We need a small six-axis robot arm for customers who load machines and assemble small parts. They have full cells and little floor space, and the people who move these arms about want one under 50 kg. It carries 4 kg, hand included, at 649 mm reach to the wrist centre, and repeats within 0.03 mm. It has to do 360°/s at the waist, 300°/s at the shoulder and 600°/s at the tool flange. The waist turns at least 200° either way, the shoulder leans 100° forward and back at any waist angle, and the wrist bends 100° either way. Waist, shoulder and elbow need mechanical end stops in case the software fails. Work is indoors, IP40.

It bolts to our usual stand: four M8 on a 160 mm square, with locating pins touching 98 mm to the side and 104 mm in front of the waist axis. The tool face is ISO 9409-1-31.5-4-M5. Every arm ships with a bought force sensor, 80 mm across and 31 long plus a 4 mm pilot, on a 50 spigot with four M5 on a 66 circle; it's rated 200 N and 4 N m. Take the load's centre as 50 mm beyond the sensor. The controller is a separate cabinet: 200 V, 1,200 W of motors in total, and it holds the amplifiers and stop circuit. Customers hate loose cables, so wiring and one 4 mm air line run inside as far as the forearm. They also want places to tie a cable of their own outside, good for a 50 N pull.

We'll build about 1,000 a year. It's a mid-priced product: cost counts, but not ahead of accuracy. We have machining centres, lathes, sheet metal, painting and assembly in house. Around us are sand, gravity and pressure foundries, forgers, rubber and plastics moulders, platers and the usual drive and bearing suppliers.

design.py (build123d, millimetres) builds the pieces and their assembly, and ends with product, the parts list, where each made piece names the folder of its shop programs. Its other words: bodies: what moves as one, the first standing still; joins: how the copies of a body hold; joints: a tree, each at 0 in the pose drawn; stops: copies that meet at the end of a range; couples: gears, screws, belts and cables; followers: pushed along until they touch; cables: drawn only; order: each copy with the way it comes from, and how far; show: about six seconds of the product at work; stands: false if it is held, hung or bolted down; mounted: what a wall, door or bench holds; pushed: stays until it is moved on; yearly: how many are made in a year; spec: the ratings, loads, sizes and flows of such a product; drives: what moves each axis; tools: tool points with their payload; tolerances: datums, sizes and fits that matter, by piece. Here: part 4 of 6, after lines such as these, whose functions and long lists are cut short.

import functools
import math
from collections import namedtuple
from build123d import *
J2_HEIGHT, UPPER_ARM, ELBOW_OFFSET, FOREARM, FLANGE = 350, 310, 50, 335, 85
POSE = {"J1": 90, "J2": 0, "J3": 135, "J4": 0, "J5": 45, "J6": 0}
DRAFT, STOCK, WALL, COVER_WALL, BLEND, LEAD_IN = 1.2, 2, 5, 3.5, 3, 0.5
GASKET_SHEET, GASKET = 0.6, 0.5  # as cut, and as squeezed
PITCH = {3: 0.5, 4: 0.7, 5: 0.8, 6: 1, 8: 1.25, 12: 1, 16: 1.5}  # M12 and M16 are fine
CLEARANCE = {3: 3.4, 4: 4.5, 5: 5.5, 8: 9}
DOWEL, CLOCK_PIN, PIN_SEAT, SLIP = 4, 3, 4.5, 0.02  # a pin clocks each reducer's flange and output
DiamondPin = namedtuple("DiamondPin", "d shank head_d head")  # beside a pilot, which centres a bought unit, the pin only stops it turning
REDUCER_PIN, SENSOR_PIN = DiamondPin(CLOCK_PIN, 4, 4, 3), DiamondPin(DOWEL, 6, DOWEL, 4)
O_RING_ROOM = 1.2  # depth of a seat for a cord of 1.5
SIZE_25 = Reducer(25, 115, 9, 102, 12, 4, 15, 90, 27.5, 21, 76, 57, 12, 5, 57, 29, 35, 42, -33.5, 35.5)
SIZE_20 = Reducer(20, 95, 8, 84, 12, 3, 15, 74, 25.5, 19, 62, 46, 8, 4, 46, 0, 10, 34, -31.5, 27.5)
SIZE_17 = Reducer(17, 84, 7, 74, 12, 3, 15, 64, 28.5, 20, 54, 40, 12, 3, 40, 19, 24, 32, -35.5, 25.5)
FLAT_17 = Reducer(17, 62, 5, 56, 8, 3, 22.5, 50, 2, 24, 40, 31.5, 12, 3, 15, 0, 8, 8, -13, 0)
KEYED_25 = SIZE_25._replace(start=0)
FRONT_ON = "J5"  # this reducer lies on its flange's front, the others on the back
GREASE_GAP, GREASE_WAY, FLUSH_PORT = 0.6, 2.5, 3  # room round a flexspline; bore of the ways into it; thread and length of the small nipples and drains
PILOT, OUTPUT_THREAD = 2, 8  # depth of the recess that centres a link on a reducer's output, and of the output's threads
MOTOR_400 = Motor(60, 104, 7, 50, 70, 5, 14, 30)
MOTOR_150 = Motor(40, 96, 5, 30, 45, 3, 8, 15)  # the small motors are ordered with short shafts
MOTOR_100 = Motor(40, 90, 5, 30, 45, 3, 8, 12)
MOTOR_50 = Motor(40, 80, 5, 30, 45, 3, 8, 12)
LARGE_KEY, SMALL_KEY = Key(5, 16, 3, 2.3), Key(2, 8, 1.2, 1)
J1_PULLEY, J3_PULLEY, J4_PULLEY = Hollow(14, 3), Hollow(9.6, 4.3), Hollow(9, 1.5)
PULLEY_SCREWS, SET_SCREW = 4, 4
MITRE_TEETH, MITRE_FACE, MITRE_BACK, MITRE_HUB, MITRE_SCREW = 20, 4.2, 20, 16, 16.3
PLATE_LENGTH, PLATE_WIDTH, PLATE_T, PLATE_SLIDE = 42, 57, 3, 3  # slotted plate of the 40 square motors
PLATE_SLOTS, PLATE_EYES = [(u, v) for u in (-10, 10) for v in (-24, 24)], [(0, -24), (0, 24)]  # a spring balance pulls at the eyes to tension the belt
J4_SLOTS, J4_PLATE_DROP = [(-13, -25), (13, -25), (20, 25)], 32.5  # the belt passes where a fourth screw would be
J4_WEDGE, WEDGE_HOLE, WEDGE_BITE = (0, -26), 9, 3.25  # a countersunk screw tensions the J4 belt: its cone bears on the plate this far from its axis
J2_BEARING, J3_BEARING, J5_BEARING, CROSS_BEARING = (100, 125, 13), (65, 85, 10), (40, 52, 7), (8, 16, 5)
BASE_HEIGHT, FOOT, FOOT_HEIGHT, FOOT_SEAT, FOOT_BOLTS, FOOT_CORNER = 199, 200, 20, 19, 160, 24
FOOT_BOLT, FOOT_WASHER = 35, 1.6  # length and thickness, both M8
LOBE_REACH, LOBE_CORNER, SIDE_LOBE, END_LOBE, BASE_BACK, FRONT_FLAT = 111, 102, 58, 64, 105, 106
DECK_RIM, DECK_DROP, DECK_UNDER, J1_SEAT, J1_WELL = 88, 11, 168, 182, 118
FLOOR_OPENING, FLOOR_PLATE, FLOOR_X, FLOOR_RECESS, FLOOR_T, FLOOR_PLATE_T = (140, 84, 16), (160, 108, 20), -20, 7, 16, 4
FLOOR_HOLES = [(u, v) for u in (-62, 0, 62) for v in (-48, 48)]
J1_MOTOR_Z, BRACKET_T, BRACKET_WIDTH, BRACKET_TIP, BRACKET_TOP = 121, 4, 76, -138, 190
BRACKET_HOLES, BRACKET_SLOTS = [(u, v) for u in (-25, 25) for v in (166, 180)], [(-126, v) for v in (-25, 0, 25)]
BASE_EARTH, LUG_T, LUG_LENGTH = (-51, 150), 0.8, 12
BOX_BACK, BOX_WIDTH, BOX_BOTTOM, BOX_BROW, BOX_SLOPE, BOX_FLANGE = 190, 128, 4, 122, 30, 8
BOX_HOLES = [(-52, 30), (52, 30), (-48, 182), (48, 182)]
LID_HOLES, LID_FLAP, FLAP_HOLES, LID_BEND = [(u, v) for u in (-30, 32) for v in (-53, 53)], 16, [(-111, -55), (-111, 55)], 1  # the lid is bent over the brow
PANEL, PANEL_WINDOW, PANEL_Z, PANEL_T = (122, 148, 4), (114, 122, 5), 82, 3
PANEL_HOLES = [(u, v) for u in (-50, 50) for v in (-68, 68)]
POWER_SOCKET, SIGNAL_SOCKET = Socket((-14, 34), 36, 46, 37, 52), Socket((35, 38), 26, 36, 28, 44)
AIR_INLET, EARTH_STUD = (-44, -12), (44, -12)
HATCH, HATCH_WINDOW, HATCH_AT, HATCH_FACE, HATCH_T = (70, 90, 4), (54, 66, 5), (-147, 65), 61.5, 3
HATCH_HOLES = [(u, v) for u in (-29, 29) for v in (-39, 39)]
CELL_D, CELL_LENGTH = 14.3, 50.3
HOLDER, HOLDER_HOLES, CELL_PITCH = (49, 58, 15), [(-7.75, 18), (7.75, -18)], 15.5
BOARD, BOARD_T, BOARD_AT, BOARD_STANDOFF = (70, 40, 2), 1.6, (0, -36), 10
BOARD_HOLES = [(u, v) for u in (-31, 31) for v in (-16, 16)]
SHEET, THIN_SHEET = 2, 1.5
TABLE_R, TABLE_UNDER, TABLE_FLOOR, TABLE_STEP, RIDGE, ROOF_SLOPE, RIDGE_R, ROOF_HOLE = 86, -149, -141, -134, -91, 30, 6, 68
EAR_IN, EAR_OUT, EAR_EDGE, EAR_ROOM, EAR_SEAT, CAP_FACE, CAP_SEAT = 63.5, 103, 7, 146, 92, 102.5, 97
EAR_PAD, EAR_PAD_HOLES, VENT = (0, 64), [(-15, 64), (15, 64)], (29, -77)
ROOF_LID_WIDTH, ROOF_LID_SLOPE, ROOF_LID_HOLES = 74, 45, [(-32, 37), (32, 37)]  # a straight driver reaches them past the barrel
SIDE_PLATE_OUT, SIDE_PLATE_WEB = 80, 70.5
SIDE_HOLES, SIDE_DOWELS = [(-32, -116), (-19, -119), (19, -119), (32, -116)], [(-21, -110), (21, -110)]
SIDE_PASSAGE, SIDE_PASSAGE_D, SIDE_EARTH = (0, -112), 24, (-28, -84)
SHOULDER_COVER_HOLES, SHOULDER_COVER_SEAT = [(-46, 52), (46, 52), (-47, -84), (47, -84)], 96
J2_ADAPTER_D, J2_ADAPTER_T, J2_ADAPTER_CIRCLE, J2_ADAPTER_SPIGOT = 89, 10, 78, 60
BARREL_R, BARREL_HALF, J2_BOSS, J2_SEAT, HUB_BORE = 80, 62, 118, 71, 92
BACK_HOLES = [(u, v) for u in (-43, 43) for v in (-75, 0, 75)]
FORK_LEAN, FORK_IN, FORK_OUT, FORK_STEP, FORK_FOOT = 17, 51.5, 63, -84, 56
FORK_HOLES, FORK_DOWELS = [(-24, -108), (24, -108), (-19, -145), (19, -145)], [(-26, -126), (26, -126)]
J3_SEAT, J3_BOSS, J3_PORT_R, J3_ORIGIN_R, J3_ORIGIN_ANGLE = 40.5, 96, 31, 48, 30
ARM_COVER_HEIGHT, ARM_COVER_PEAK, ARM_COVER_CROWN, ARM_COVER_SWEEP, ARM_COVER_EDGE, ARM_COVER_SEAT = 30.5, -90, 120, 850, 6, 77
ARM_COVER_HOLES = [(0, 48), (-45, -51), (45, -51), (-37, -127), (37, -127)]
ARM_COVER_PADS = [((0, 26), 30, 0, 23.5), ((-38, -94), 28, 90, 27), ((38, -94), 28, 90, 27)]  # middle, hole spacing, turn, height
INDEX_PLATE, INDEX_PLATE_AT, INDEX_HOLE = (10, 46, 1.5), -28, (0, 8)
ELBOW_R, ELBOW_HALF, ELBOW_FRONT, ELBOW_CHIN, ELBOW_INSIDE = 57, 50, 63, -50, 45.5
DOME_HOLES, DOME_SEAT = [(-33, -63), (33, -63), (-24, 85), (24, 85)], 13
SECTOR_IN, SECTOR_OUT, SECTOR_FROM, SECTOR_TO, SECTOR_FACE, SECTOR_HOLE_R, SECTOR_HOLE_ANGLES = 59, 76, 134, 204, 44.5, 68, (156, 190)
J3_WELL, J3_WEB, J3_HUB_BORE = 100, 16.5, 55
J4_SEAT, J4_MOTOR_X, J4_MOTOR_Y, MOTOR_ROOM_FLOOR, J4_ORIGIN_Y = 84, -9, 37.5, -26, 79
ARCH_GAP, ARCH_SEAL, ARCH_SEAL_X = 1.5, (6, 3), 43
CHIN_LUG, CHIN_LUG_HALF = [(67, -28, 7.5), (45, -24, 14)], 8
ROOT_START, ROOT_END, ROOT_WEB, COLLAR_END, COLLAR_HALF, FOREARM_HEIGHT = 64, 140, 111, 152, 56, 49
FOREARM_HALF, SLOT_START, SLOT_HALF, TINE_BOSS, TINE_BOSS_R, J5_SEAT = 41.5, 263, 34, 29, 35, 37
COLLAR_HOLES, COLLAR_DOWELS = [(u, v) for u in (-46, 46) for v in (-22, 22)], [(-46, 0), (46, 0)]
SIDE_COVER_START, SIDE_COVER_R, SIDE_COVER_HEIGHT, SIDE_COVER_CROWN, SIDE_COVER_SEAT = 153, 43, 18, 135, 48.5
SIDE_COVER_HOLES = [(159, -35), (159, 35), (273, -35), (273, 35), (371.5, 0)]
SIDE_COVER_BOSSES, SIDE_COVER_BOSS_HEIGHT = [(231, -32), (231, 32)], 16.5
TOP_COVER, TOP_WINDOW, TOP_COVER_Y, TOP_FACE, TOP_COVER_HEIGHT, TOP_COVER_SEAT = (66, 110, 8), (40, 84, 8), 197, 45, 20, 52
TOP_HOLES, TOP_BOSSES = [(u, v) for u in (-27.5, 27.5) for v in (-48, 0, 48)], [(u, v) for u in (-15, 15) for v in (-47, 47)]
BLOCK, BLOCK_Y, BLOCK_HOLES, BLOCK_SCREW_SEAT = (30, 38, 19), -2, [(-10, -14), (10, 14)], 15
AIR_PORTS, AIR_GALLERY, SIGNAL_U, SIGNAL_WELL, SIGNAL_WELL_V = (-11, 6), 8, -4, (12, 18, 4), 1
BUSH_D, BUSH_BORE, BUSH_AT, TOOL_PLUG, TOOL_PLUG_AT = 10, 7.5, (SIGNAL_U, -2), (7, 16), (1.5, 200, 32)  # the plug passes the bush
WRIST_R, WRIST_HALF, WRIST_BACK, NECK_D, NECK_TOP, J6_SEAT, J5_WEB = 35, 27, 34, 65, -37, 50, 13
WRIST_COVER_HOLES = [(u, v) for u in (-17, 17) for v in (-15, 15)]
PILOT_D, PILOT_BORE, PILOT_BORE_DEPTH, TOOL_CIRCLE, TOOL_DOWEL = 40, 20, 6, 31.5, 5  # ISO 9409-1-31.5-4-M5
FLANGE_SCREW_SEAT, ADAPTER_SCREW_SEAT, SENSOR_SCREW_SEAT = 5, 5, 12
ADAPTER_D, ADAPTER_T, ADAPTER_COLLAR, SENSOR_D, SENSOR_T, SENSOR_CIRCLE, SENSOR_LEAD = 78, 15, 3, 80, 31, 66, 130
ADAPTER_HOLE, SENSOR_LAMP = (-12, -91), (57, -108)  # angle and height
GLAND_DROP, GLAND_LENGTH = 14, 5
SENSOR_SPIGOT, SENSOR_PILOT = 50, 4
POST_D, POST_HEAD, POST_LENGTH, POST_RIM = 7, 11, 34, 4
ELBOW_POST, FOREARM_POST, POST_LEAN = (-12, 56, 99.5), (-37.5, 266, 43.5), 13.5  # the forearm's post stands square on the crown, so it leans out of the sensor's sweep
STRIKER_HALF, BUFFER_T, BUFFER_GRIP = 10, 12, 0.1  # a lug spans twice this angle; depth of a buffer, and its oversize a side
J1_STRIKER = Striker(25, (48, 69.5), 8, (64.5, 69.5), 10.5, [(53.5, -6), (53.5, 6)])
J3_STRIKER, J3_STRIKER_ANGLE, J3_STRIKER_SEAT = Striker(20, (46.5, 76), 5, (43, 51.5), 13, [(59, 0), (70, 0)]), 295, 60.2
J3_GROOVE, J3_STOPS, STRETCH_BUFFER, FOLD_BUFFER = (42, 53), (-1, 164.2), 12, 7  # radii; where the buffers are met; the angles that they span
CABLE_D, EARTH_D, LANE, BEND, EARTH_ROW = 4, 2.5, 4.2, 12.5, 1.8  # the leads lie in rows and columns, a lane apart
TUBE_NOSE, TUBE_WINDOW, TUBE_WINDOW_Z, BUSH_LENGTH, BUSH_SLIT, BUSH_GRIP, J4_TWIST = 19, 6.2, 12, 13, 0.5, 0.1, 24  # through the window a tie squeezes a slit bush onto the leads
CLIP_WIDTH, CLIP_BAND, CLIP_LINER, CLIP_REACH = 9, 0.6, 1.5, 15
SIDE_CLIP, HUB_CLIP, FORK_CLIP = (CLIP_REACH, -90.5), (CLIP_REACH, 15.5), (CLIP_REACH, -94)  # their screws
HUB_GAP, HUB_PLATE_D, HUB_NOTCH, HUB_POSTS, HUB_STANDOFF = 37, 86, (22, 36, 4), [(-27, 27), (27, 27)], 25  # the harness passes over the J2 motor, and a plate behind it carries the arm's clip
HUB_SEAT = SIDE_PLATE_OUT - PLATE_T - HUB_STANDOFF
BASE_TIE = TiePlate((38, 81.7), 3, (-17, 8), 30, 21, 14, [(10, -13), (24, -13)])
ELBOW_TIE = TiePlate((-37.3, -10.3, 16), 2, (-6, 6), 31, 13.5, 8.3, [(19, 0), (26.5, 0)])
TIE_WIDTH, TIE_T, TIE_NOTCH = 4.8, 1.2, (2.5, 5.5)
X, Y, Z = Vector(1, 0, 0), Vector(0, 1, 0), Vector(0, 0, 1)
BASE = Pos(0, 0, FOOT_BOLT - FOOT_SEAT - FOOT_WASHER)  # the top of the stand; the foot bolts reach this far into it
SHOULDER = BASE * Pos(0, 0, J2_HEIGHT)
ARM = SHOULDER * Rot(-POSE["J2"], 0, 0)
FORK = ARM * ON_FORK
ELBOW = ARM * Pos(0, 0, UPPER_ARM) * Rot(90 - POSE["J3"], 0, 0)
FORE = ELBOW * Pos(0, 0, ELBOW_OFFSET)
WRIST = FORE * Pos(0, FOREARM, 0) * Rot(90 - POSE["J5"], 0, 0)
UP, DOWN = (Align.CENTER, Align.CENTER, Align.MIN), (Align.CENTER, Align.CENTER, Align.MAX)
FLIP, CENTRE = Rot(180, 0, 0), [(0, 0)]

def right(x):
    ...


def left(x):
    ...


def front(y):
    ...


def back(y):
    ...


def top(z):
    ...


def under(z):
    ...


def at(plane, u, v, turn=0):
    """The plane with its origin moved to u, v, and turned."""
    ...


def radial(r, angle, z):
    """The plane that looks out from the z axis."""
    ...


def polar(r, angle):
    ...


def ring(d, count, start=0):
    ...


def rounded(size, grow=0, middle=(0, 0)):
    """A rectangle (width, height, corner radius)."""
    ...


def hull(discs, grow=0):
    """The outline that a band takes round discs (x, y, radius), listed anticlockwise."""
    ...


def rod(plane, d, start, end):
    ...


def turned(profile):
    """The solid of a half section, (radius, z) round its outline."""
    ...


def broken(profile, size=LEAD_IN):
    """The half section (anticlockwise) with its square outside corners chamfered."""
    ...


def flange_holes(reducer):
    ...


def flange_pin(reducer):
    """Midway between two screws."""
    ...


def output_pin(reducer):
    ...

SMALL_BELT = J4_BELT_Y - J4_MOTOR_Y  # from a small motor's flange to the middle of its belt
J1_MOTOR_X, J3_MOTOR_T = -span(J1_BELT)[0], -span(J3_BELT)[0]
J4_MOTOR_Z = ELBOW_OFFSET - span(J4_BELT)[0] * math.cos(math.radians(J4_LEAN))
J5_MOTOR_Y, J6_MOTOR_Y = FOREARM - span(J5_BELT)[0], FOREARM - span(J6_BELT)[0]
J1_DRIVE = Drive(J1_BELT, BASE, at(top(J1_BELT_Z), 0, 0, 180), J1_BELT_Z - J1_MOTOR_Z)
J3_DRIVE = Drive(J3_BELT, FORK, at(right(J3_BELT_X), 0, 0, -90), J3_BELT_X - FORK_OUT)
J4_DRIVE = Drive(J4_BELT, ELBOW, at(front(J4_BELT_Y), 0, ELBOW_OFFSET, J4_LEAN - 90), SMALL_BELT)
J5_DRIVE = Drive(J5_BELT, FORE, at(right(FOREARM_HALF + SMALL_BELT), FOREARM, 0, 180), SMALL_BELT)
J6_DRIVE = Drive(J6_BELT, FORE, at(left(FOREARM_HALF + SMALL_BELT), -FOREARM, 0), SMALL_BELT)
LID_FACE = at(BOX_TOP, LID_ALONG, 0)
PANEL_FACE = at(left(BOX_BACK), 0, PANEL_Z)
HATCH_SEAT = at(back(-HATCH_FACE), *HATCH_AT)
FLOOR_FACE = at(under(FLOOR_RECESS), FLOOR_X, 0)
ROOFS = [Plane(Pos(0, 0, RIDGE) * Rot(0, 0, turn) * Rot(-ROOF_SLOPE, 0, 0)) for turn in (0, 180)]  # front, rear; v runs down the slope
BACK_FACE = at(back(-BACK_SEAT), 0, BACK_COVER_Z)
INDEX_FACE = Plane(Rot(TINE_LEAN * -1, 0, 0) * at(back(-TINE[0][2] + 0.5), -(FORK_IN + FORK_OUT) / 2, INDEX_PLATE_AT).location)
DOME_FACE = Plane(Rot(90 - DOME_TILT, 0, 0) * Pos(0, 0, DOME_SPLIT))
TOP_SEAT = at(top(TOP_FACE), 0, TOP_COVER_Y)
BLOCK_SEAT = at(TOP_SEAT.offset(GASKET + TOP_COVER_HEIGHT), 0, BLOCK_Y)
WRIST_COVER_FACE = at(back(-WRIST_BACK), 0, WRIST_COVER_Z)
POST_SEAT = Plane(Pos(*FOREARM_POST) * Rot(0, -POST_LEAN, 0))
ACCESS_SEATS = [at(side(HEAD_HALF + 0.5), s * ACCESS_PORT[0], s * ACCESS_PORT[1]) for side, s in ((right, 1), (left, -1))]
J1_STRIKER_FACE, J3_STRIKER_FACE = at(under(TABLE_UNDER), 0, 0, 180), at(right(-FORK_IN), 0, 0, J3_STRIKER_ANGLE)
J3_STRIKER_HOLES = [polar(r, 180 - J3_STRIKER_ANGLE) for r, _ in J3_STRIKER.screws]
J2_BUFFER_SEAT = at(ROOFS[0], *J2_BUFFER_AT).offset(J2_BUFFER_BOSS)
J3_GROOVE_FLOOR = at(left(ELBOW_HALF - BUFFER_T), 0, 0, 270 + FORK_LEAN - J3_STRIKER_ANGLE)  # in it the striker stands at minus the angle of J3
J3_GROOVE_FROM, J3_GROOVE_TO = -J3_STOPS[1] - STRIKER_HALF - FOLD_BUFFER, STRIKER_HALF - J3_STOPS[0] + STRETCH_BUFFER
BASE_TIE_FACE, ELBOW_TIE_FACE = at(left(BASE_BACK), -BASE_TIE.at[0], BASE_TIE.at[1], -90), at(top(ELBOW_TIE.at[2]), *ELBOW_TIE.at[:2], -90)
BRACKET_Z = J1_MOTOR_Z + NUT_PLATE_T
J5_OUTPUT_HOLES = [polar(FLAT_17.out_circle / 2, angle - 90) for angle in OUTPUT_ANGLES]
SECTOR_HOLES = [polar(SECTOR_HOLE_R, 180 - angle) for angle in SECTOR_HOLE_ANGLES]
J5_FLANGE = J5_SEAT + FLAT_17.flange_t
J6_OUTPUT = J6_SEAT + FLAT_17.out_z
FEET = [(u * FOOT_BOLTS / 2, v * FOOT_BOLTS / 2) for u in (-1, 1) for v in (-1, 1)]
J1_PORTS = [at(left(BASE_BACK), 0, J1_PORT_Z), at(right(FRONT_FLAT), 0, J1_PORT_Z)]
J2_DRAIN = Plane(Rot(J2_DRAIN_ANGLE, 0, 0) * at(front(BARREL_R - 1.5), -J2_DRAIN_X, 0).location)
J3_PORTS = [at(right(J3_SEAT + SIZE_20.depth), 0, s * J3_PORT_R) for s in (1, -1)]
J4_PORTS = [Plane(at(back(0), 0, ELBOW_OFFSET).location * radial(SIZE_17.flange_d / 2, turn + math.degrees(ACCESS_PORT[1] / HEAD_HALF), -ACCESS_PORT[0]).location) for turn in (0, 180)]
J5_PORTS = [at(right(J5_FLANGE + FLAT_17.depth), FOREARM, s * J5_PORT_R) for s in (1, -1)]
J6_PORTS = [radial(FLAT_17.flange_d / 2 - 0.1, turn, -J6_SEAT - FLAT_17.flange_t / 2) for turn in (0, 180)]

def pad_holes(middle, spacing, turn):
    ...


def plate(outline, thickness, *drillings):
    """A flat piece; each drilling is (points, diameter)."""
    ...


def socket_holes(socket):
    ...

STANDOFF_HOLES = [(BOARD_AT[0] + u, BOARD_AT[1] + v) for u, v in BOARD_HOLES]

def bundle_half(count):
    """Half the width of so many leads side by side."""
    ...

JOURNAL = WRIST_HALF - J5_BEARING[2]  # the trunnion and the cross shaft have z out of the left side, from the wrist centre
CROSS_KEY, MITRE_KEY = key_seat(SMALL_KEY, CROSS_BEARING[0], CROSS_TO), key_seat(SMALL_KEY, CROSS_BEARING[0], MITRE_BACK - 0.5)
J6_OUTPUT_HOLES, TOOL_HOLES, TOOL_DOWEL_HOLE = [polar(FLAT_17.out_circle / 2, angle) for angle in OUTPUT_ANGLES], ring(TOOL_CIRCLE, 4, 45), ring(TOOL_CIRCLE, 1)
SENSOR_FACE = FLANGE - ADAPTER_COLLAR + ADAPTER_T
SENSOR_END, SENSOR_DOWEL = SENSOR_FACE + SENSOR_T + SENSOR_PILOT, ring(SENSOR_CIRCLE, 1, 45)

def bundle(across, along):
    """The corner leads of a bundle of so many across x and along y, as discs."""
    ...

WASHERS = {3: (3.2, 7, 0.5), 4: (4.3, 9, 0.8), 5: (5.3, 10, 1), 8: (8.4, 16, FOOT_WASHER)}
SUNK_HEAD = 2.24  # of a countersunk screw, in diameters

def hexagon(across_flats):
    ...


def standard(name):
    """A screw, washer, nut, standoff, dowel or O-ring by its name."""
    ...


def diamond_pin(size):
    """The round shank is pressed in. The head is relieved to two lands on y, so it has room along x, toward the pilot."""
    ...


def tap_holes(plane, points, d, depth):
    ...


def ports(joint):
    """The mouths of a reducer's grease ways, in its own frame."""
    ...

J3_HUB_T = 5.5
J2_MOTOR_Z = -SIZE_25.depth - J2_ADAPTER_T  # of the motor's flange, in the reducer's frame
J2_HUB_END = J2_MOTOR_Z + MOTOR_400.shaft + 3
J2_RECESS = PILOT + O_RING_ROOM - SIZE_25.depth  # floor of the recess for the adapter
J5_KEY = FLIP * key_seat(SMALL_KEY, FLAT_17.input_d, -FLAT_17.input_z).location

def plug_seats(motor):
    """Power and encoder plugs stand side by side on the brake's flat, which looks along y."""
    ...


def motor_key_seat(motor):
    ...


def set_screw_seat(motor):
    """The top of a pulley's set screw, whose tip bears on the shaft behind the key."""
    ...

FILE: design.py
def make_mitre_gear():
    """Module 1, with the apex of its cone at the origin. A gap and the keyway are on x, and the set screw goes in opposite."""
    r, cone = MITRE_TEETH / 2, MITRE_TEETH / math.sqrt(2)
    toe, base, q = 1 - MITRE_FACE / cone, cone * math.cos(math.radians(20)), math.sqrt(0.5)

    def involute(radius):
        angle = math.acos(min(base / radius, 1))
        return math.tan(angle) - angle

    def heel(height, side):
        """A point on the flank, on the back cone."""
        turn = side * ((math.pi / 4 + 0.06) / cone + involute(cone + height) - involute(cone))
        along = (cone + height) * math.cos(turn) - cone
        return Vector(r + along * q, (cone + height) * math.sin(turn), r - along * q)

    heights = (-1.25, -0.8, -0.4, 0, 0.5, 1.2)
    gap = [heel(h, -1) for h in heights[::-1]] + [heel(h, 1) for h in heights]
    tip, root = (r + q, r - q), (r - 2 * q, r + 2 * q)
    with BuildPart() as gear:
        add(turned([(4, toe * root[1]), (toe * root[0], toe * root[1]), (toe * tip[0], toe * tip[1]), tip, root, (MITRE_HUB / 2, root[1]), (MITRE_HUB / 2, MITRE_BACK), (4, MITRE_BACK)]))
        cutter = Solid.make_loft([Wire.make_polygon([p * k for p in gap]) for k in (toe - 0.05, 1.05)], ruled=True)
        with PolarLocations(0, MITRE_TEETH):
            add(cutter, mode=Mode.SUBTRACT)
        Box(4 + SMALL_KEY.in_hub, SMALL_KEY.width, MITRE_BACK, align=(Align.MIN, Align.CENTER, Align.MIN), mode=Mode.SUBTRACT)
        add(rod(at(left(0), 0, MITRE_SCREW), 3, 0, 10), mode=Mode.SUBTRACT)
    return gear.part


def bearing_ring(size, outer):
    d, outside, width = size
    pitch, ball = (d + outside) / 4, (outside - d) / 4
    r0, r1 = (pitch + 0.3 * ball, outside / 2) if outer else (d / 2, pitch - 0.3 * ball)
    with BuildPart() as race_ring:
        add(turned(broken([(r0, 0), (r1, 0), (r1, width), (r0, width)], 0.3)))
        with Locations((0, 0, width / 2)):
            Torus(pitch, 0.51 * ball, mode=Mode.SUBTRACT)
    return race_ring.part


def bearing_balls(size):
    d, outside, width = size
    pitch, ball = (d + outside) / 4, (outside - d) / 4
    with BuildPart() as balls:
        add(turned([(pitch + u * 0.17 * ball, width / 2 + v * 0.25 * ball) for u, v in ((-1, -1), (1, -1), (1, 1), (-1, 1))]))
        with Locations((0, 0, width / 2)), PolarLocations(pitch, 24, 7.5):
            Sphere(ball / 2)
    return balls.part


def sleeve(inside, outside, length):
    return turned([(inside / 2, 0), (outside / 2, 0), (outside / 2, length), (inside / 2, length)])


# ==== Bought: electrics and air
def machine_socket(socket):
    """The panel's front is z = 0. The tapped flange lies behind the panel, so the socket comes out with its leads on."""
    with BuildPart() as shell:
        add(Pos(0, 0, -PANEL_T - 3) * plate(rounded((socket.flange, socket.flange, 4)), 3, (socket_holes(socket._replace(at=(0, 0))), 3)))
        add(rod(top(0), socket.d, -14, 19))
        add(rod(top(0), socket.d - 5, 6, 19), mode=Mode.SUBTRACT)
    return shell.part


def machine_plug(socket):
    """Coupling ring, back shell and cable gland."""
    r, ring_r = socket.d / 2, socket.plug / 2 - 3
    return turned([(0, 7), (r - 2.6, 7), (r - 2.6, 19), (r, 19), (r, 9), (ring_r, 9), (ring_r, 28), (r + 1, 30), (r + 1, 52), (r - 5, 60), (r - 5, 70), (0, 70)])


def make_air_inlet():
    """Bulkhead union; its hexagon lies on z = 0."""
    with BuildPart() as union:
        extrude(hexagon(14), amount=4)
        add([rod(top(0), 12, -14, 0), rod(top(0), 10, -17, 11)])
        add(rod(top(0), 4, -17, 11), mode=Mode.SUBTRACT)
    return union.part


def make_air_fitting():
    return turned([(1.25, -4), (2.5, -4), (2.5, 0), (4.9, 0), (4.9, 10), (3.5, 10), (3.5, 11), (4.5, 11), (4.5, 12), (2, 12), (2, 2), (1.25, 2)])


def make_tool_socket():
    with BuildPart() as socket:
        extrude(hexagon(16), amount=4)
        add([rod(top(0), 12, -8, 0), rod(top(0), 14, 4, 19)])
        add(rod(top(0), 11, 9, 19) - rod(top(0), 8, 9, 17), mode=Mode.SUBTRACT)
    return socket.part


def make_cable_bush():
    r, inside = BUSH_D / 2 + 0.1, BUSH_BORE / 2
    return turned([(inside, -6), (r - 0.4, -6), (r, -5), (r, 0), (r + 0.6, 0), (r + 0.6, 1), (inside + 0.4, 1), (inside, 0)])


def make_grease_nipple():
    with BuildPart() as nipple:
        extrude(hexagon(7), amount=3)
        add(turned([(0, -5.5), (3, -5.5), (3, 3), (2.3, 3), (2.3, 6), (3.25, 7.5), (3.25, 8.5), (2, 10.5), (0, 10.5)]))
        add(rod(top(0), 2, -6, 9), mode=Mode.SUBTRACT)
    return nipple.part


def make_flush_nipple():
    """Headless, with a funnel for a needle nozzle. It is set flush, z = 0, with threadlocker."""
    with BuildPart() as nipple:
        add(turned([(0.4, -FLUSH_PORT), (FLUSH_PORT / 2, -FLUSH_PORT), (FLUSH_PORT / 2, 0), (1, 0), (0.4, -1)]))
        Box(FLUSH_PORT, 0.5, 0.6, align=DOWN, mode=Mode.SUBTRACT)
    return nipple.part


def make_seated_nipple():
    """The same funnel in a hexagon head, which is tightened on z = 0."""
    with BuildPart() as nipple:
        extrude(hexagon(5), amount=2.5)
        add(rod(top(0), FLUSH_PORT, -FLUSH_PORT, 0))
        add(turned([(0, -FLUSH_PORT), (0.4, -FLUSH_PORT), (0.4, 1), (1.7, 2.5), (0, 2.5)]), mode=Mode.SUBTRACT)
    return nipple.part


def make_tool_plug():
    return turned(broken([(0, 0), (TOOL_PLUG[0] / 2, 0), (TOOL_PLUG[0] / 2, TOOL_PLUG[1]), (0, TOOL_PLUG[1])]))


def make_arch_seal():
    """Stuck into an arch of the elbow cover and squeezed on the barrel's rim. In the elbow's frame, from x = 0."""
    outside = 2 * (ELBOW_R + ARCH_GAP)
    with BuildPart() as seal:
        add(right(0).location * sleeve(outside - 2 * ARCH_SEAL[1], outside, ARCH_SEAL[0]))
        split(bisect_by=DOME_FACE.offset(STOCK))
    return seal.part


CELL_SEATS = [Plane((k * CELL_PITCH, -CELL_LENGTH / 2, SHEET + CELL_D / 2), x_dir=X, z_dir=Y).location for k in (-1, 0, 1)]


def make_cell():
    return turned([(0, 0), (CELL_D / 2, 0), (CELL_D / 2, CELL_LENGTH - 1.3), (2.7, CELL_LENGTH - 1.3), (2.7, CELL_LENGTH), (0, CELL_LENGTH)])


def make_cell_holder():
    with BuildPart() as holder:
        add(plate(rounded((*HOLDER[:2], 1)), HOLDER[2], (HOLDER_HOLES, CLEARANCE[3])))
        with Locations((0, 0, SHEET)):
            Box(HOLDER[0] - 2, CELL_LENGTH, HOLDER[2], align=UP, mode=Mode.SUBTRACT)
            Box(HOLDER[0] - 2, 12, CELL_D / 2 + 2.5, align=UP)  # the cells snap into this cradle
        add([seat * make_cell() for seat in CELL_SEATS], mode=Mode.SUBTRACT)
    return holder.part


def clip_opening(rows, grow):
    """A clip is one size under its bundle of four columns, and takes the bundle's shape as its screw is tightened."""
    return Pos(-CLIP_REACH, CLIP_BAND + CLIP_LINER + bundle_half(rows)) * hull(bundle(4, rows), grow)


def clip_band(rows):
    """Its two ends lie on z = 0, with the screw at the origin."""
    with BuildPart() as clip:
        with BuildSketch(Plane.XZ):
            add(clip_opening(rows, CLIP_LINER + CLIP_BAND))
            Polygon((-CLIP_REACH, 0), (CLIP_WIDTH / 2, 0), (CLIP_WIDTH / 2, 2 * CLIP_BAND), (-CLIP_REACH, 2 * CLIP_BAND), align=None)
            add(clip_opening(rows, CLIP_LINER), mode=Mode.SUBTRACT)
        extrude(amount=CLIP_WIDTH / 2, both=True)
        Hole(CLEARANCE[4] / 2)
    return clip.part


def clip_liner(rows):
    with BuildPart() as rubber:
        with BuildSketch(Plane.XZ):
            add(clip_opening(rows, CLIP_LINER))
            add(clip_opening(rows, 0), mode=Mode.SUBTRACT)
        extrude(amount=CLIP_WIDTH / 2 + 1, both=True)
    return rubber.part


def cable_tie(inside):
    """Drawn up round this outline, with its head on x."""
    with BuildPart() as tie:
        with BuildSketch():
            add(inside)
            offset(amount=TIE_T)
            with Locations((inside.bounding_box().max.X, 0)):
                Rectangle(5, 6, align=(Align.MIN, Align.CENTER))
            add(inside, mode=Mode.SUBTRACT)
        extrude(amount=TIE_WIDTH / 2, both=True)
    return tie.part


def tube_tie(inside, outside):
    """Lies round the half of the tube that is left beside the window, and is drawn into the bush."""
    r = inside - 0.2
    leaves = 90 + math.degrees(math.acos(r / outside))
    with BuildSketch() as outline:
        with BuildLine():
            CenterArc((0, 0), outside, -90, 180)
            CenterArc((0, 0), r, leaves, 360 - 2 * leaves)
            for s in (1, -1):
                Line((0, s * outside), polar(r, s * leaves))
        make_face()
    return cable_tie(outline.sketch)


def plate_tie(size, earth=False):
    """Round the leg of a tie plate, and the four columns of leads that lie on it."""
    leads, half = bundle(4, size.rows), bundle_half(size.rows)
    with BuildSketch() as outline:
        with Locations((-bundle_half(4), 0)):
            add(hull([*leads[:2], *[(-(EARTH_ROW + 0.5) * LANE, 0, EARTH_D / 2)] * earth, *leads[2:]]))
        Polygon((-LANE, -half), (THIN_SHEET, -half), (THIN_SHEET, half), (-LANE, half), align=None)
    return cable_tie(outline.sketch)


def make_earth_lug():
    """The ring lies on z = 0; the crimped barrel points along x."""
    with BuildPart() as lug:
        add(plate(hull([(0, 0, 4), (8, 0, 2)]), LUG_T, ([(0, 0)], 4.3)))
        add(rod(at(right(0), 0, 2), 3.6, 6, LUG_LENGTH))
    return lug.part


def make_force_sensor():
    """In the wrist's frame. Its back takes the adapter's spigot and dowel; its front is ISO 9409-1-31.5-4-M5 again, for the hand."""
    face, shoulder, recess = under(-SENSOR_END), -SENSOR_FACE - SENSOR_T, -SENSOR_FACE - PILOT - 0.5
    with BuildPart() as sensor:
        add(turned(broken([(0, PILOT_BORE_DEPTH - SENSOR_END), (PILOT_BORE / 2, PILOT_BORE_DEPTH - SENSOR_END), (PILOT_BORE / 2, -SENSOR_END), (PILOT_D / 2 - 0.01, -SENSOR_END), (PILOT_D / 2 - 0.01, shoulder),
                           (SENSOR_D / 2, shoulder), (SENSOR_D / 2, -SENSOR_FACE), (SENSOR_SPIGOT / 2, -SENSOR_FACE), (SENSOR_SPIGOT / 2, recess), (0, recess)])))
        tap_holes(under(shoulder), ring(SENSOR_CIRCLE, 4), CLEARANCE[5], SENSOR_T)
        tap_holes(under(shoulder), ring(SENSOR_CIRCLE, 4), 9.5, SENSOR_T - SENSOR_SCREW_SEAT)
        tap_holes(under(-SENSOR_FACE - 5), SENSOR_DOWEL, DOWEL + SLIP, 5)
        tap_holes(face, TOOL_HOLES, 5, 8)
        tap_holes(face, TOOL_DOWEL_HOLE, TOOL_DOWEL, 7)
        add(rod(radial(SENSOR_D / 2, SENSOR_LEAD, -SENSOR_FACE - GLAND_DROP), 9, -1, GLAND_LENGTH))
        add(rod(radial(SENSOR_D / 2, *SENSOR_LAMP), 7, -1, 0.8))
    return sensor.part


def make_sensor_plug():
    return turned(broken([(0, -26), (5, -26), (5, -6), (3, 0), (0, 0)]))


# ==== Places
def on(frame, plane, points=((0, 0),), lift=0):
    return [frame * plane.location * Pos(u, v, lift) for u, v in points]


def place(frame, plane, lift=0):
    return on(frame, plane, lift=lift)[0]


REDUCERS = {"J1": SIZE_25, "J2": KEYED_25, "J3": SIZE_20, "J4": SIZE_17, "J5": FLAT_17, "J6": FLAT_17}

REDUCER_AT = {"J1": place(BASE, top(J1_SEAT)), "J2": place(ARM, left(J2_SEAT)), "J3": place(FORK, left(-J3_SEAT)), "J4": place(ELBOW, at(front(J4_SEAT), 0, ELBOW_OFFSET)),
              "J5": place(FORE, at(left(-J5_FLANGE), -FOREARM, 0)), "J6": place(WRIST, under(-J6_SEAT))}
OUTPUT_AT = {**REDUCER_AT, "J3": place(ELBOW, left(-J3_SEAT)), "J5": place(WRIST, left(-J5_FLANGE))}
PORT_AT = {joint: [place(frame, port) for port in planes] for joint, frame, planes in [
    ("J1", BASE, J1_PORTS), ("J2", ARM, [J2_DRAIN]), ("J3", FORK, J3_PORTS), ("J4", ELBOW, J4_PORTS), ("J5", FORE, J5_PORTS), ("J6", WRIST, J6_PORTS)]}
SMALL_MOTORS, TAPPED_PORTS = ("J3", "J4", "J5", "J6"), ("J3", "J5", "J6")  # the last are tapped in the reducer itself
SEATED_PORTS, FLUSH_PORTS, DRAIN_RING = ("J3", "J5"), ("J4", "J6"), (3.2, 5.5, 1)  # a thin back wall has headed plugs; a flush one stops where its thread ends
HOLLOW = {"J1": (J1_DRIVE.driven, J1_PULLEY), "J3": (J3_DRIVE.driven * FLIP, J3_PULLEY), "J4": (J4_DRIVE.driven, J4_PULLEY)}
CROSS_AT = J6_DRIVE.driven * Pos(0, 0, -FOREARM_HALF - SMALL_BELT)
MITRE_AT = [CROSS_AT, place(WRIST, at(under(0), 0, 0, POSE["J5"] - J6_DRIVE.turn + 180 / MITRE_TEETH))]  # a tooth of one in a gap of the other
INPUT_AT = {j: pulley * Pos(0, 0, size.width / 2 - size.recess - REDUCERS[j].input_z) for j, (pulley, size) in HOLLOW.items()}
INPUT_AT |= {"J2": REDUCER_AT["J2"], "J5": J5_DRIVE.driven * FLIP * Pos(0, 0, FOREARM_HALF + SMALL_BELT - J5_FLANGE), "J6": MITRE_AT[1] * Pos(0, 0, J6_SEAT)}
PLATE_AT = {"J3": place(FORK, at(right(FORK_OUT), 0, J3_MOTOR_T, 90)), "J4": place(ELBOW, at(front(J4_MOTOR_Y), -J4_MOTOR_X, J4_MOTOR_Z)),
            "J5": place(FORE, at(right(FOREARM_HALF), J5_MOTOR_Y, 0)), "J6": place(FORE, at(left(FOREARM_HALF), -J6_MOTOR_Y, 0))}
MOTOR_AT = {"J1": place(BASE, at(top(J1_MOTOR_Z), J1_MOTOR_X, 0, 90)), "J2": REDUCER_AT["J2"] * Pos(0, 0, J2_MOTOR_Z) * Rot(0, 0, -90), "J3": PLATE_AT["J3"] * Rot(0, 0, 90),
            "J4": PLATE_AT["J4"], "J5": PLATE_AT["J5"], "J6": PLATE_AT["J6"]}
ROTOR_AT = {"J1": J1_DRIVE.rotor, "J2": REDUCER_AT["J2"] * Pos(0, 0, J2_MOTOR_Z), "J3": J3_DRIVE.rotor, "J4": J4_DRIVE.rotor, "J5": J5_DRIVE.rotor, "J6": J6_DRIVE.rotor}
MOTORS = {"J1": ("Large", MOTOR_400, 1), "J2": ("Large", MOTOR_400, 2), "J3": ("Medium", MOTOR_150, 1), "J4": ("Small", MOTOR_100, 1), "J5": ("Small", MOTOR_100, 2), "J6": ("Smallest", MOTOR_50, 1)}
PLUG_AT = {j: [MOTOR_AT[j] * seat for seat in plug_seats(motor)] for j, (_, motor, _) in MOTORS.items()}
SMALL_PULLEYS = {"J3 motor": J3_DRIVE.driver, "J4 motor": J4_DRIVE.driver, "J5 motor": J5_DRIVE.driver, "J5 input": J5_DRIVE.driven, "J6 motor": J6_DRIVE.driver, "cross shaft": J6_DRIVE.driven}
SMALL_KEYS = [*[ROTOR_AT[j] * motor_key_seat(MOTORS[j][1]) for j in SMALL_MOTORS], INPUT_AT["J5"] * J5_KEY, place(CROSS_AT, CROSS_KEY), *[place(gear, MITRE_KEY) for gear in MITRE_AT]]
LINERS = [place(ARM, right(EAR_IN + J2_BEARING[2])), place(ELBOW, left(FORK_IN + J3_BEARING[2])), place(SHOULDER, at(right(SIDE_PLATE_WEB), *SIDE_PASSAGE))]
J1_TUBE_AT, J4_TUBE_AT = place(REDUCER_AT["J1"], top(SIZE_25.out_z)), place(REDUCER_AT["J4"], at(top(SIZE_17.out_z), 0, 0, J4_TWIST))
IN_NOSE, IN_WINDOW = Pos(0, 0, TUBE_NOSE - BUSH_LENGTH) * Rot(180, 0, 0), Pos(0, 0, TUBE_WINDOW_Z)
HUB_PLATE_AT = place(ARM, right(HUB_SEAT + HUB_STANDOFF))
J1_STRIKER_AT, J3_STRIKER_AT, J2_BUFFER_PLACE = place(SHOULDER, J1_STRIKER_FACE), place(FORK, J3_STRIKER_FACE), place(SHOULDER, J2_BUFFER_SEAT)
J3_BUFFERS = [place(ELBOW, at(J3_GROOVE_FLOOR, 0, 0, start), BUFFER_T) for start in (J3_GROOVE_FROM, J3_GROOVE_TO - STRETCH_BUFFER)]
TRUNNION_AT = place(FORE, at(left(0), -FOREARM, 0))
BEARING_AT = {"J2": place(ARM, right(EAR_IN)), "J3": place(ELBOW, left(FORK_IN)), "J5": place(WRIST, left(JOURNAL))}
SHOULDER_COVER_AT = place(SHOULDER, right(SIDE_PLATE_OUT))
ARM_COVERS = [place(FORK, side(FORK_OUT)) for side in (right, left)]
FOREARM_COVERS = [place(FORE, right(FOREARM_HALF)), place(FORE, at(left(FOREARM_HALF), 0, 0, 180))]
LIFT = Pos(0, 0, GASKET)
PANEL_FRONT = PANEL_FACE.offset(PANEL_T)
BOARD_PLACE = place(BASE, at(PANEL_FRONT, *BOARD_AT), -BOARD_STANDOFF) * FLIP
HOLDER_AT = place(BASE, HATCH_SEAT) * FLIP
SOCKET_AT = [place(BASE, at(PANEL_FRONT, *socket.at)) for socket in (POWER_SOCKET, SIGNAL_SOCKET)]
BLOCK_AT = place(FORE, BLOCK_SEAT)
FITTINGS = on(BLOCK_AT, under(0), [(AIR_GALLERY, -AIR_PORTS[0])]) + on(BLOCK_AT, right(BLOCK[0] / 2), [(v, BLOCK[2] / 2) for v in AIR_PORTS])
TOOL_SOCKET_AT = place(BLOCK_AT, at(front(BLOCK[1] / 2), -SIGNAL_U, BLOCK[2] / 2))  # faces the wrist: with the sensor on and a straight plug in it, the user limits J5 to -100
POSTS = [ARM_COVERS[1] * LIFT * Pos(*pad_holes(*pad[:3])[0], pad[3]) for pad in ARM_COVER_PADS[:2]] + [ELBOW * Pos(*ELBOW_POST), place(FORE, POST_SEAT)]
CLIPS = [place(SHOULDER, at(right(SIDE_PLATE_OUT), *SIDE_CLIP)), place(ARM, at(right(SIDE_PLATE_OUT), *HUB_CLIP)), place(FORK, at(left(FORK_OUT), *FORK_CLIP))]
TIE_PLATES = [place(BASE, BASE_TIE_FACE), place(ELBOW, ELBOW_TIE_FACE)]
LUGS = [place(BASE, at(PANEL_FACE, *EARTH_STUD, 180)) * FLIP, place(BASE, at(left(BASE_BACK), *BASE_EARTH, -90)), place(SHOULDER, at(right(SIDE_PLATE_OUT), *SIDE_EARTH, -90))]
CAP_AT = place(SHOULDER, left(CAP_FACE))
SENSOR_GLAND = WRIST * Rot(0, 0, SENSOR_LEAD) * Pos(SENSOR_D / 2 + GLAND_LENGTH, 0, -SENSOR_FACE - GLAND_DROP)
SENSOR_PLUG_AT = SENSOR_GLAND * Pos(20, 0, -50)


def flange_screws(joint, behind=False):
    reducer = REDUCERS[joint]
    return on(REDUCER_AT[joint], under(0) if behind else top(reducer.flange_t), flange_holes(reducer))


def pin_place(point):
    """A diamond pin is pressed in from a keyed holder, with its x on the radius."""
    return Location(point, math.degrees(math.atan2(point[1], point[0])))


def flange_pins(*joints):
    seats = [(REDUCER_AT[j] * pin_place(flange_pin(REDUCERS[j])), j == FRONT_ON) for j in joints]
    return [seat * (Pos(0, 0, FLAT_17.flange_t) * FLIP if front_on else Pos()) * Pos(0, 0, -REDUCER_PIN.shank) for seat, front_on in seats]


def output_pins(*joints):
    return [OUTPUT_AT[j] * pin_place(output_pin(REDUCERS[j])) * Pos(0, 0, REDUCERS[j].out_z + REDUCER_PIN.shank) * FLIP for j in joints]


def output_screws(joint, grip):
    reducer = REDUCERS[joint]
    return on(OUTPUT_AT[joint], top(reducer.out_z + grip), ring(reducer.out_circle, reducer.out_bolts))


def pulley_screws(joint):
    pulley, size = HOLLOW[joint]
    return on(pulley, under(-size.width / 2), ring(REDUCERS[joint].input_circle, PULLEY_SCREWS))


def motor_screws(joint):
    motor = MOTORS[joint][1]
    return on(MOTOR_AT[joint], under(-motor.flange_t), ring(motor.bolt_circle, 4, 45))


def slot_screws(joint, lift):
    return on(PLATE_AT[joint], under(0), [(u, -v) for u, v in J4_SLOTS], lift) if joint == "J4" else on(PLATE_AT[joint], top(PLATE_T), PLATE_SLOTS, lift)


def cover_screws(frames, points, seat):
    return [p for frame in frames for p in on(frame, top(seat), points)]


def blanks(cover, height, points):
    """Set screws close the accessory holes that go through a cover."""
    return on(cover * LIFT, top(height - 1), points)


ARM_BLANKS = [p for k, cover in enumerate(ARM_COVERS) for m, pad in enumerate(ARM_COVER_PADS) for p in blanks(cover, pad[3], pad_holes(*pad[:3])[k == 1 and m < 2:])]

# Fasteners: what is bought, and its places on each body. All are set with medium threadlocker, which also seals the holes that go through.
FASTENERS = {
    "Bottom plate screw": ("ISO7380 M4x10", {"base": on(BASE, FLOOR_FACE, FLOOR_HOLES, FLOOR_PLATE_T)}),
    "Flange screw M4": ("ISO4762 M4x16", {"base": flange_screws("J1"), "arm": flange_screws("J2")}),
    "Output screw M5": ("ISO4762 M5x12", {"shoulder": output_screws("J1", TABLE_FLOOR - TABLE_UNDER - PILOT) + output_screws("J2", CAP_SEAT - EAR_SEAT)}),
    "J1 pulley screw": ("ISO4762 M3x16", {"J1 input": pulley_screws("J1")}),
    "J1 motor screw": ("ISO4762 M5x12", {"base": motor_screws("J1")}),
    "Clamp washer": ("ISO7089 M5", {"base": on(BASE, top(BRACKET_Z + BRACKET_T), BRACKET_SLOTS)}),
    "Clamp screw": ("ISO4762 M5x10", {"base": on(BASE, top(BRACKET_Z + BRACKET_T), BRACKET_SLOTS, WASHERS[5][2])}),
    "Foot washer": ("ISO7089 M8", {"base": on(BASE, top(FOOT_SEAT), FEET)}),
    "Foot bolt": (f"ISO4762 M8x{FOOT_BOLT}", {"base": on(BASE, top(FOOT_SEAT), FEET, FOOT_WASHER)}),
    "Flange pin": (REDUCER_PIN, {"base": flange_pins("J1"), "arm": flange_pins("J2", "J3"), "elbow": flange_pins("J4"), "forearm": flange_pins("J5"), "wrist": flange_pins("J6")}),
    "Output pin": (REDUCER_PIN, {"shoulder": output_pins("J1", "J2"), "elbow": output_pins("J3"), "forearm": output_pins("J4"), "wrist": output_pins("J5"), "flange": output_pins("J6")}),
    "J1 drain plug": ("ISO4026 M6x6", {"base": PORT_AT["J1"][1:]}),
    "J2 drain plug": ("ISO4026 M4x5", {"arm": PORT_AT["J2"]}),
    "Drain plug": ("ISO4026 M3x3", {"elbow": PORT_AT["J4"][1:], "wrist": PORT_AT["J6"][1:]}),
    "Drain screw": ("ISO7380 M3x4", {body: on(PORT_AT[j][1], top(DRAIN_RING[2])) for j, body in zip(SEATED_PORTS, ("arm", "forearm"))}),
    "Cap O-ring": ("ORING 18x1.5", {"shoulder": on(CAP_AT, top(-O_RING_ROOM / 2))}),
    "Output O-ring": ("ORING 42x1.5", {"shoulder": on(OUTPUT_AT["J2"], top(SIZE_25.out_z - O_RING_ROOM / 2))}),
    "Adapter O-ring": ("ORING 57x1.5", {"arm": on(REDUCER_AT["J2"], under(J2_RECESS - O_RING_ROOM / 2))}),
    "Motor O-ring": ("ORING 47x1.5", {"arm": on(MOTOR_AT["J2"], under(2.5 + O_RING_ROOM / 2))}),
    "Stopper bolt": ("ISO4762 M6x10", {"elbow": on(ELBOW, right(CHIN_LUG_HALF), [CHIN_LUG[0][:2]])}),  # holds the brace that locks the folded arm for shipping
    "J1 striker screw": ("ISO7380 M5x20", {"shoulder": on(J1_STRIKER_AT, top(0), J1_STRIKER.screws)}),
    "J3 striker screw": ("ISO7380 M5x8", {"arm": on(FORK, left(J3_STRIKER_SEAT), J3_STRIKER_HOLES)}),
    "Bracket screw": ("ISO4762 M5x12", {"base": on(BASE, left(BASE_BACK + BRACKET_T), BRACKET_HOLES)}),
    "Box screw": ("ISO4762 M4x16", {"base": on(BASE, left(BASE_BACK + BOX_FLANGE), BOX_HOLES)}),
    "Box cover screw": ("ISO7380 M3x8", {"base": on(BASE, LID_FACE, LID_HOLES, SHEET) + on(BASE, top(BASE_HEIGHT), FLAP_HOLES, SHEET) + on(BASE, PANEL_FRONT, PANEL_HOLES)}),
    "Battery cover screw": ("ISO7380 M3x8", {"base": on(BASE, HATCH_SEAT, HATCH_HOLES, HATCH_T)}),
    "Holder screw": ("ISO7380 M3x5", {"base": on(HOLDER_AT, top(SHEET), HOLDER_HOLES)}),
    "Socket screw": ("ISO7380 M3x6", {"base": on(BASE, PANEL_FRONT, socket_holes(POWER_SOCKET) + socket_holes(SIGNAL_SOCKET))}),
    "Earth stud": ("ISO4762 M4x10", {"base": on(LUGS[0], top(LUG_T))}),
    "Earth washer": ("ISO7089 M4", {"base": on(BASE, PANEL_FRONT, [EARTH_STUD])}),
    "Earth nut": ("ISO4032 M4", {"base": on(BASE, PANEL_FRONT, [EARTH_STUD], WASHERS[4][2])}),
    "Earth screw": ("ISO7380 M4x6", {"base": on(LUGS[1], top(LUG_T)), "shoulder": on(LUGS[2], top(LUG_T))}),
    "Tie screw": ("ISO7380 M3x6", {"base": on(TIE_PLATES[0], top(THIN_SHEET), BASE_TIE.screws), "elbow": on(TIE_PLATES[1], top(THIN_SHEET), ELBOW_TIE.screws)}),
    "Air inlet nut": ("ISO4035 M12x1", {"base": [p * FLIP for p in on(BASE, PANEL_FACE, [AIR_INLET])]}),
    "Standoff": ("STANDOFF M3x10", {"base": [p * FLIP for p in on(BASE, PANEL_FRONT, STANDOFF_HOLES)]}),
    "Board screw": ("ISO7380 M3x6", {"base": on(BOARD_PLACE, top(BOARD_T), BOARD_HOLES)}),
    "Roof lid screw": ("ISO7380 M3x6", {"shoulder": [p for slope in ROOFS for p in on(SHOULDER, slope, ROOF_LID_HOLES, THIN_SHEET)]}),
    "J2 adapter screw": ("ISO4762 M4x16", {"arm": on(MOTOR_AT["J2"], under(0), ring(J2_ADAPTER_CIRCLE, 4))}),
    "J2 motor screw": ("ISO4762 M5x16", {"arm": motor_screws("J2")}),
    "J2 end screw": ("ISO4762 M5x12", {"J2 motor": on(REDUCER_AT["J2"], top(J2_HUB_END))}),
    "Plug screw": ("ISO7380 M5x6", {"shoulder": on(SHOULDER, left(EAR_OUT - 1), [VENT]), "forearm": [place(FORE, seat) for seat in ACCESS_SEATS]}),
    "Dowel": ("ISO2338 4x10", {"shoulder": on(SHOULDER, right(EAR_IN), SIDE_DOWELS, -6), "arm": on(FORK, left(FORK_FOOT), FORK_DOWELS, -6), "forearm": on(FORE, front(ROOT_END), COLLAR_DOWELS, -6)}),
    "Sensor pin": (SENSOR_PIN, {"flange": [place(WRIST, under(-SENSOR_FACE), -SENSOR_PIN.shank) * pin_place(p) for p in SENSOR_DOWEL]}),
    "Side screw": ("ISO4762 M5x16", {"shoulder": on(SHOULDER, right(SIDE_PLATE_WEB), SIDE_HOLES), "arm": on(FORK, left(FORK_OUT), FORK_HOLES)}),
    "Clip screw": ("ISO7380 M4x8", {"shoulder": on(CLIPS[0], top(2 * CLIP_BAND)), "arm": [p for clip in CLIPS[1:] for p in on(clip, top(2 * CLIP_BAND))]}),
    "Hub plate screw": ("ISO7380 M4x8", {"arm": on(HUB_PLATE_AT, top(PLATE_T), HUB_POSTS)}),
    "Shoulder cover screw": ("ISO4762 M4x25", {"shoulder": on(SHOULDER, right(SHOULDER_COVER_SEAT), SHOULDER_COVER_HOLES)}),
    "J3 flange screw": ("ISO4762 M3x16", {"arm": flange_screws("J3")}),
    "J3 output screw": ("ISO4762 M4x10", {"elbow": output_screws("J3", J3_SEAT - SIZE_20.out_z - J3_WEB)}),
    "J3 pulley screw": ("ISO4762 M3x10", {"J3 input": pulley_screws("J3")}),
    "Motor screw": ("ISO4762 M3x8", {"arm": motor_screws("J3"), "elbow": motor_screws("J4"), "forearm": motor_screws("J5") + motor_screws("J6")}),
    "Slot washer": ("ISO7089 M3", {"arm": slot_screws("J3", 0), "elbow": slot_screws("J4", 0), "forearm": slot_screws("J5", 0) + slot_screws("J6", 0)}),
    "Slot screw": ("ISO4762 M3x8", {"arm": slot_screws("J3", 0.5), "elbow": slot_screws("J4", 0.5), "forearm": slot_screws("J5", 0.5) + slot_screws("J6", 0.5)}),
    "Wedge screw": ("ISO10642 M4x10", {"elbow": on(PLATE_AT["J4"], under(WEDGE_BITE - 2 * SUNK_HEAD), [(J4_WEDGE[0], -J4_WEDGE[1])])}),
    "Set screw": ("ISO4026 M3x4", {"J1 motor": on(J1_DRIVE.driver, set_screw_seat(MOTOR_400)),
                                   **{body: on(frame, set_screw_seat(MOTOR_100)) for body, frame in SMALL_PULLEYS.items()}}),
    "Mitre screw": ("ISO4026 M3x4", {body: on(gear, at(left(CROSS_BEARING[0] / 2 + SET_SCREW), 0, MITRE_SCREW)) for body, gear in zip(("cross shaft", "J6 input"), MITRE_AT)}),
    "Back cover screw": ("ISO7380 M4x10", {"arm": on(ARM, BACK_FACE, BACK_HOLES, GASKET + SHEET)}),
    "Cover screw M4": ("ISO4762 M4x20", {"arm": cover_screws(ARM_COVERS, ARM_COVER_HOLES, ARM_COVER_SEAT - FORK_OUT), "elbow": on(ELBOW, DOME_FACE, DOME_HOLES, DOME_SEAT)}),
    "Plate screw": ("ISO7380 M3x6", {"arm": on(FORK, INDEX_FACE, [INDEX_HOLE], THIN_SHEET), "elbow": on(ELBOW, left(SECTOR_FACE), SECTOR_HOLES, THIN_SHEET),
                                     "wrist": on(WRIST, WRIST_COVER_FACE, WRIST_COVER_HOLES, GASKET + THIN_SHEET)}),
    "Flange screw M3": ("ISO4762 M3x12", {"elbow": flange_screws("J4"), "forearm": flange_screws("J5", True) + on(TRUNNION_AT, top(J5_FLANGE), flange_holes(FLAT_17))}),
    "J4 output screw": ("ISO4762 M3x12", {"forearm": output_screws("J4", ROOT_WEB - J4_SEAT - SIZE_17.out_z)}),
    "J4 pulley screw": ("ISO4762 M3x12", {"J4 input": pulley_screws("J4")}),
    "Collar screw": ("ISO4762 M4x20", {"forearm": on(FORE, front(COLLAR_END), COLLAR_HOLES)}),
    "Wrist screw": ("ISO4762 M3x10", {"wrist": flange_screws("J6") + on(WRIST, left(-J5_WEB), [(-u, v) for u, v in J5_OUTPUT_HOLES]), "flange": on(WRIST, under(-J6_OUTPUT - FLANGE_SCREW_SEAT), J6_OUTPUT_HOLES)}),
    "Cover screw M3": ("ISO4762 M3x12", {"forearm": cover_screws(FOREARM_COVERS, SIDE_COVER_HOLES, SIDE_COVER_SEAT - FOREARM_HALF) + on(FORE, TOP_SEAT, TOP_HOLES, TOP_COVER_SEAT - TOP_FACE)}),
    "Blanking screw": ("ISO4026 M4x5", {"shoulder": blanks(SHOULDER_COVER_AT, EAR_OUT - SIDE_PLATE_OUT - GASKET + 1.5, EAR_PAD_HOLES), "arm": ARM_BLANKS,
                                        "forearm": [p for cover in FOREARM_COVERS for p in blanks(cover, SIDE_COVER_BOSS_HEIGHT, SIDE_COVER_BOSSES)]}),
    "Block screw": ("ISO4762 M3x20", {"forearm": on(BLOCK_AT, top(BLOCK_SCREW_SEAT), BLOCK_HOLES)}),
    "Gallery plug": ("ISO4026 M5x5", {"forearm": on(BLOCK_AT, back(-BLOCK[1] / 2), [(AIR_GALLERY, BLOCK[2] / 2)])}),
    "Post screw": ("ISO4762 M4x40", {body: [p * Pos(0, 0, POST_LENGTH) for p in posts] for body, posts in (("arm", POSTS[:2]), ("elbow", POSTS[2:3]), ("forearm", POSTS[3:]))}),
    "Tool dowel": ("ISO2338 5x12", {"flange": on(WRIST, under(-FLANGE), TOOL_DOWEL_HOLE, -7)}),
    "Adapter screw": ("ISO4762 M5x12", {"flange": on(WRIST, under(-FLANGE - ADAPTER_SCREW_SEAT), TOOL_HOLES)}),
    "Sensor screw": ("ISO4762 M5x20", {"flange": on(WRIST, under(-SENSOR_FACE - SENSOR_SCREW_SEAT), ring(SENSOR_CIRCLE, 4))}),
}


def spots(name):
    """Body and place of each copy of a fastener."""
    return [(body, p) for body, places in FASTENERS[name][1].items() for p in places]


def fastener(name):
    size = FASTENERS[name][0]
    return diamond_pin(size) if isinstance(size, DiamondPin) else standard(size)


# ==== The product
def xyz(point):
    return [round(c, 4) for c in point]

def way(frame, direction=Z):
    return xyz((frame * Pos(*direction)).position - frame.position)


def made(material, finish, *names):
    return {name: {"folder": name.lower().replace(" ", "_"), "material": material, "finish": finish} for name in names}


def threads(points, d, start, end, male=False, pitch=None, frame=Location()):
    return [{"male": male, "d": d, "pitch": pitch or PITCH[d], "from": xyz((frame * Pos(*p, start)).position), "to": xyz((frame * Pos(*p, end)).position)} for p in points]


def bought(name, material, finish, grams, tapped_holes=None):
    return {"bought": name, "material": material, "finish": finish, "grams": grams, **({"threads": tapped_holes} if tapped_holes else {})}


def reducer_unit(joint, name, grams):
    r, start = REDUCERS[joint], 15 if REDUCERS[joint] is FLAT_17 else 0
    name = f"strain wave reducer {name}, with crossed roller bearing and seals"
    rear = threads(ring(J2_ADAPTER_CIRCLE, 4), 4, -r.depth, 8 - r.depth) if joint == "J2" else []
    rear += [thread for mouth in ports(joint) for thread in threads(CENTRE, FLUSH_PORT, 0, -3.4, frame=mouth.location) if joint in TAPPED_PORTS]
    shaft = threads(ring(r.input_circle, PULLEY_SCREWS), 3, r.input_z, r.input_z + (6.5 if r.bore else J3_HUB_T)) if joint in HOLLOW else None
    return {f"{joint} circular spline": bought(name, "steel", "blackened steel", grams[0], rear),
            f"{joint} crossed rollers": bought(name, "bearing steel", "ground steel", grams[1]),
            f"{joint} lip seal": bought(name, "rubber NBR", "black rubber", 4),
            f"{joint} flexspline": bought(name, "steel", "ground steel", grams[2], threads(ring(r.out_circle, r.out_bolts, start), r.out_bolt, r.out_z, r.out_z - OUTPUT_THREAD)),
            f"{joint} wave generator": bought(name, "steel", "bright steel", grams[3], shaft)}


def motor_unit(size, rating, grams, end_thread=None):
    name = f"AC servo motor 200 V {rating}, 6000 rpm, with 24 V holding brake, absolute encoder and shaft seal"
    return {f"{size} motor stator": bought(name, "steel", "black paint", grams[0]), f"{size} motor brake": bought(name, "steel", "dark grey paint", grams[1]),
            f"{size} motor encoder": bought(name, "PBT-GF30", "#8c1d18 plastic", grams[2]), f"{size} motor rotor": bought(name, "steel", "bright steel", grams[3], end_thread)}


def bearing_unit(joint, size, grams):
    name = "thin section ball bearing {} x {} x {}, radial, greased, sealed on both sides".format(*size)
    return {f"{joint} bearing {part}": bought(name, "bearing steel", "ground steel", round(share * grams)) for part, share in (("inner ring", 0.4), ("outer ring", 0.45), ("balls", 0.15))}


def pulley_unit(belt, motor, grams, rims="flanged"):
    name = f"timing pulley HTD {belt.pitch}M, {belt.driver} teeth, {belt.width} mm belt, bore {motor.shaft_d} with keyway, {rims}"
    return bought(name, "aluminium", "aluminium", grams, threads([(0, 0)], 3, 3, 0.5 - SET_SCREW, frame=set_screw_seat(motor).location))


def belt_unit(belt, grams):
    return bought(f"timing belt HTD {belt.teeth * belt.pitch}-{belt.pitch}M-{belt.width}", "rubber", "black rubber", grams)


def connector_unit(size, socket, name):
    return {f"{size} socket": bought(f"circular flange socket, rear mounted, {name}", "zinc", "blackened steel", 3 * socket.d,
                                     threads([(0, 0)], socket.d, 19, 8, True, 1.5) + threads(socket_holes(socket._replace(at=(0, 0))), 3, -PANEL_T, -PANEL_T - 3)),
            f"{size} plug": bought(f"circular plug of the machine cable, {name}", "PA6-GF30", "black plastic", 4 * socket.d, threads([(0, 0)], socket.d, 9, 19, False, 1.5))}


def pin_unit(size):
    name = f"diamond locating pin, hardened and ground, shank {size.d} m6 x {size.shank}, head {size.head_d} g6 x {size.head}"
    return bought(name, "tool steel O1", "ground steel", round(diamond_pin(size).volume * 7.85e-3, 2))


def clip_unit(piece, size):
    name = f"rubber-lined steel P-clip DIN 3016, size {size}, band {CLIP_WIDTH}, M4"
    return {piece: bought(name, "steel", "zinc steel", 3), f"{piece} liner": bought(name, "rubber NBR", "black rubber", 1.2)}


WHITE = "#eeeeec paint"
PIECES = {
    **made("aluminium A356", WHITE, "Base", "Shoulder", "Side plate", "Shoulder cover", "Upper arm", "Left tine", "Arm cover", "Elbow", "Elbow cover", "Extension", "Forearm", "Forearm cover", "Top cover", "Wrist housing"),
    **made("aluminium A356", "#3a3f52 paint", "Connector box"),
    **made("steel DC01", "zinc steel", "Motor plate", "J4 motor plate", "Hub plate", "Base tie plate", "Elbow tie plate"),
    **made("mild steel S235", "zinc steel", "J1 bracket", "J1 nut plate", "Bottom plate"),
    **made("steel DC01", "black paint", "Box lid", "Panel", "Index plate"),
    **made("steel DC01", "#3a3f52 paint", "Battery cover"),
    **made("steel DC01", WHITE, "Roof lid", "Back cover", "Elbow plate", "Wrist cover"),
    **made("aluminium 5052-H32", "aluminium", "Name plate"),
    **made("rubber NBR", "black rubber", "Stop pad", "Shoulder gasket", "Arm gasket", "Back gasket", "Forearm gasket", "Top gasket", "Wrist gasket", "J2 hub liner", "J3 hub liner"),
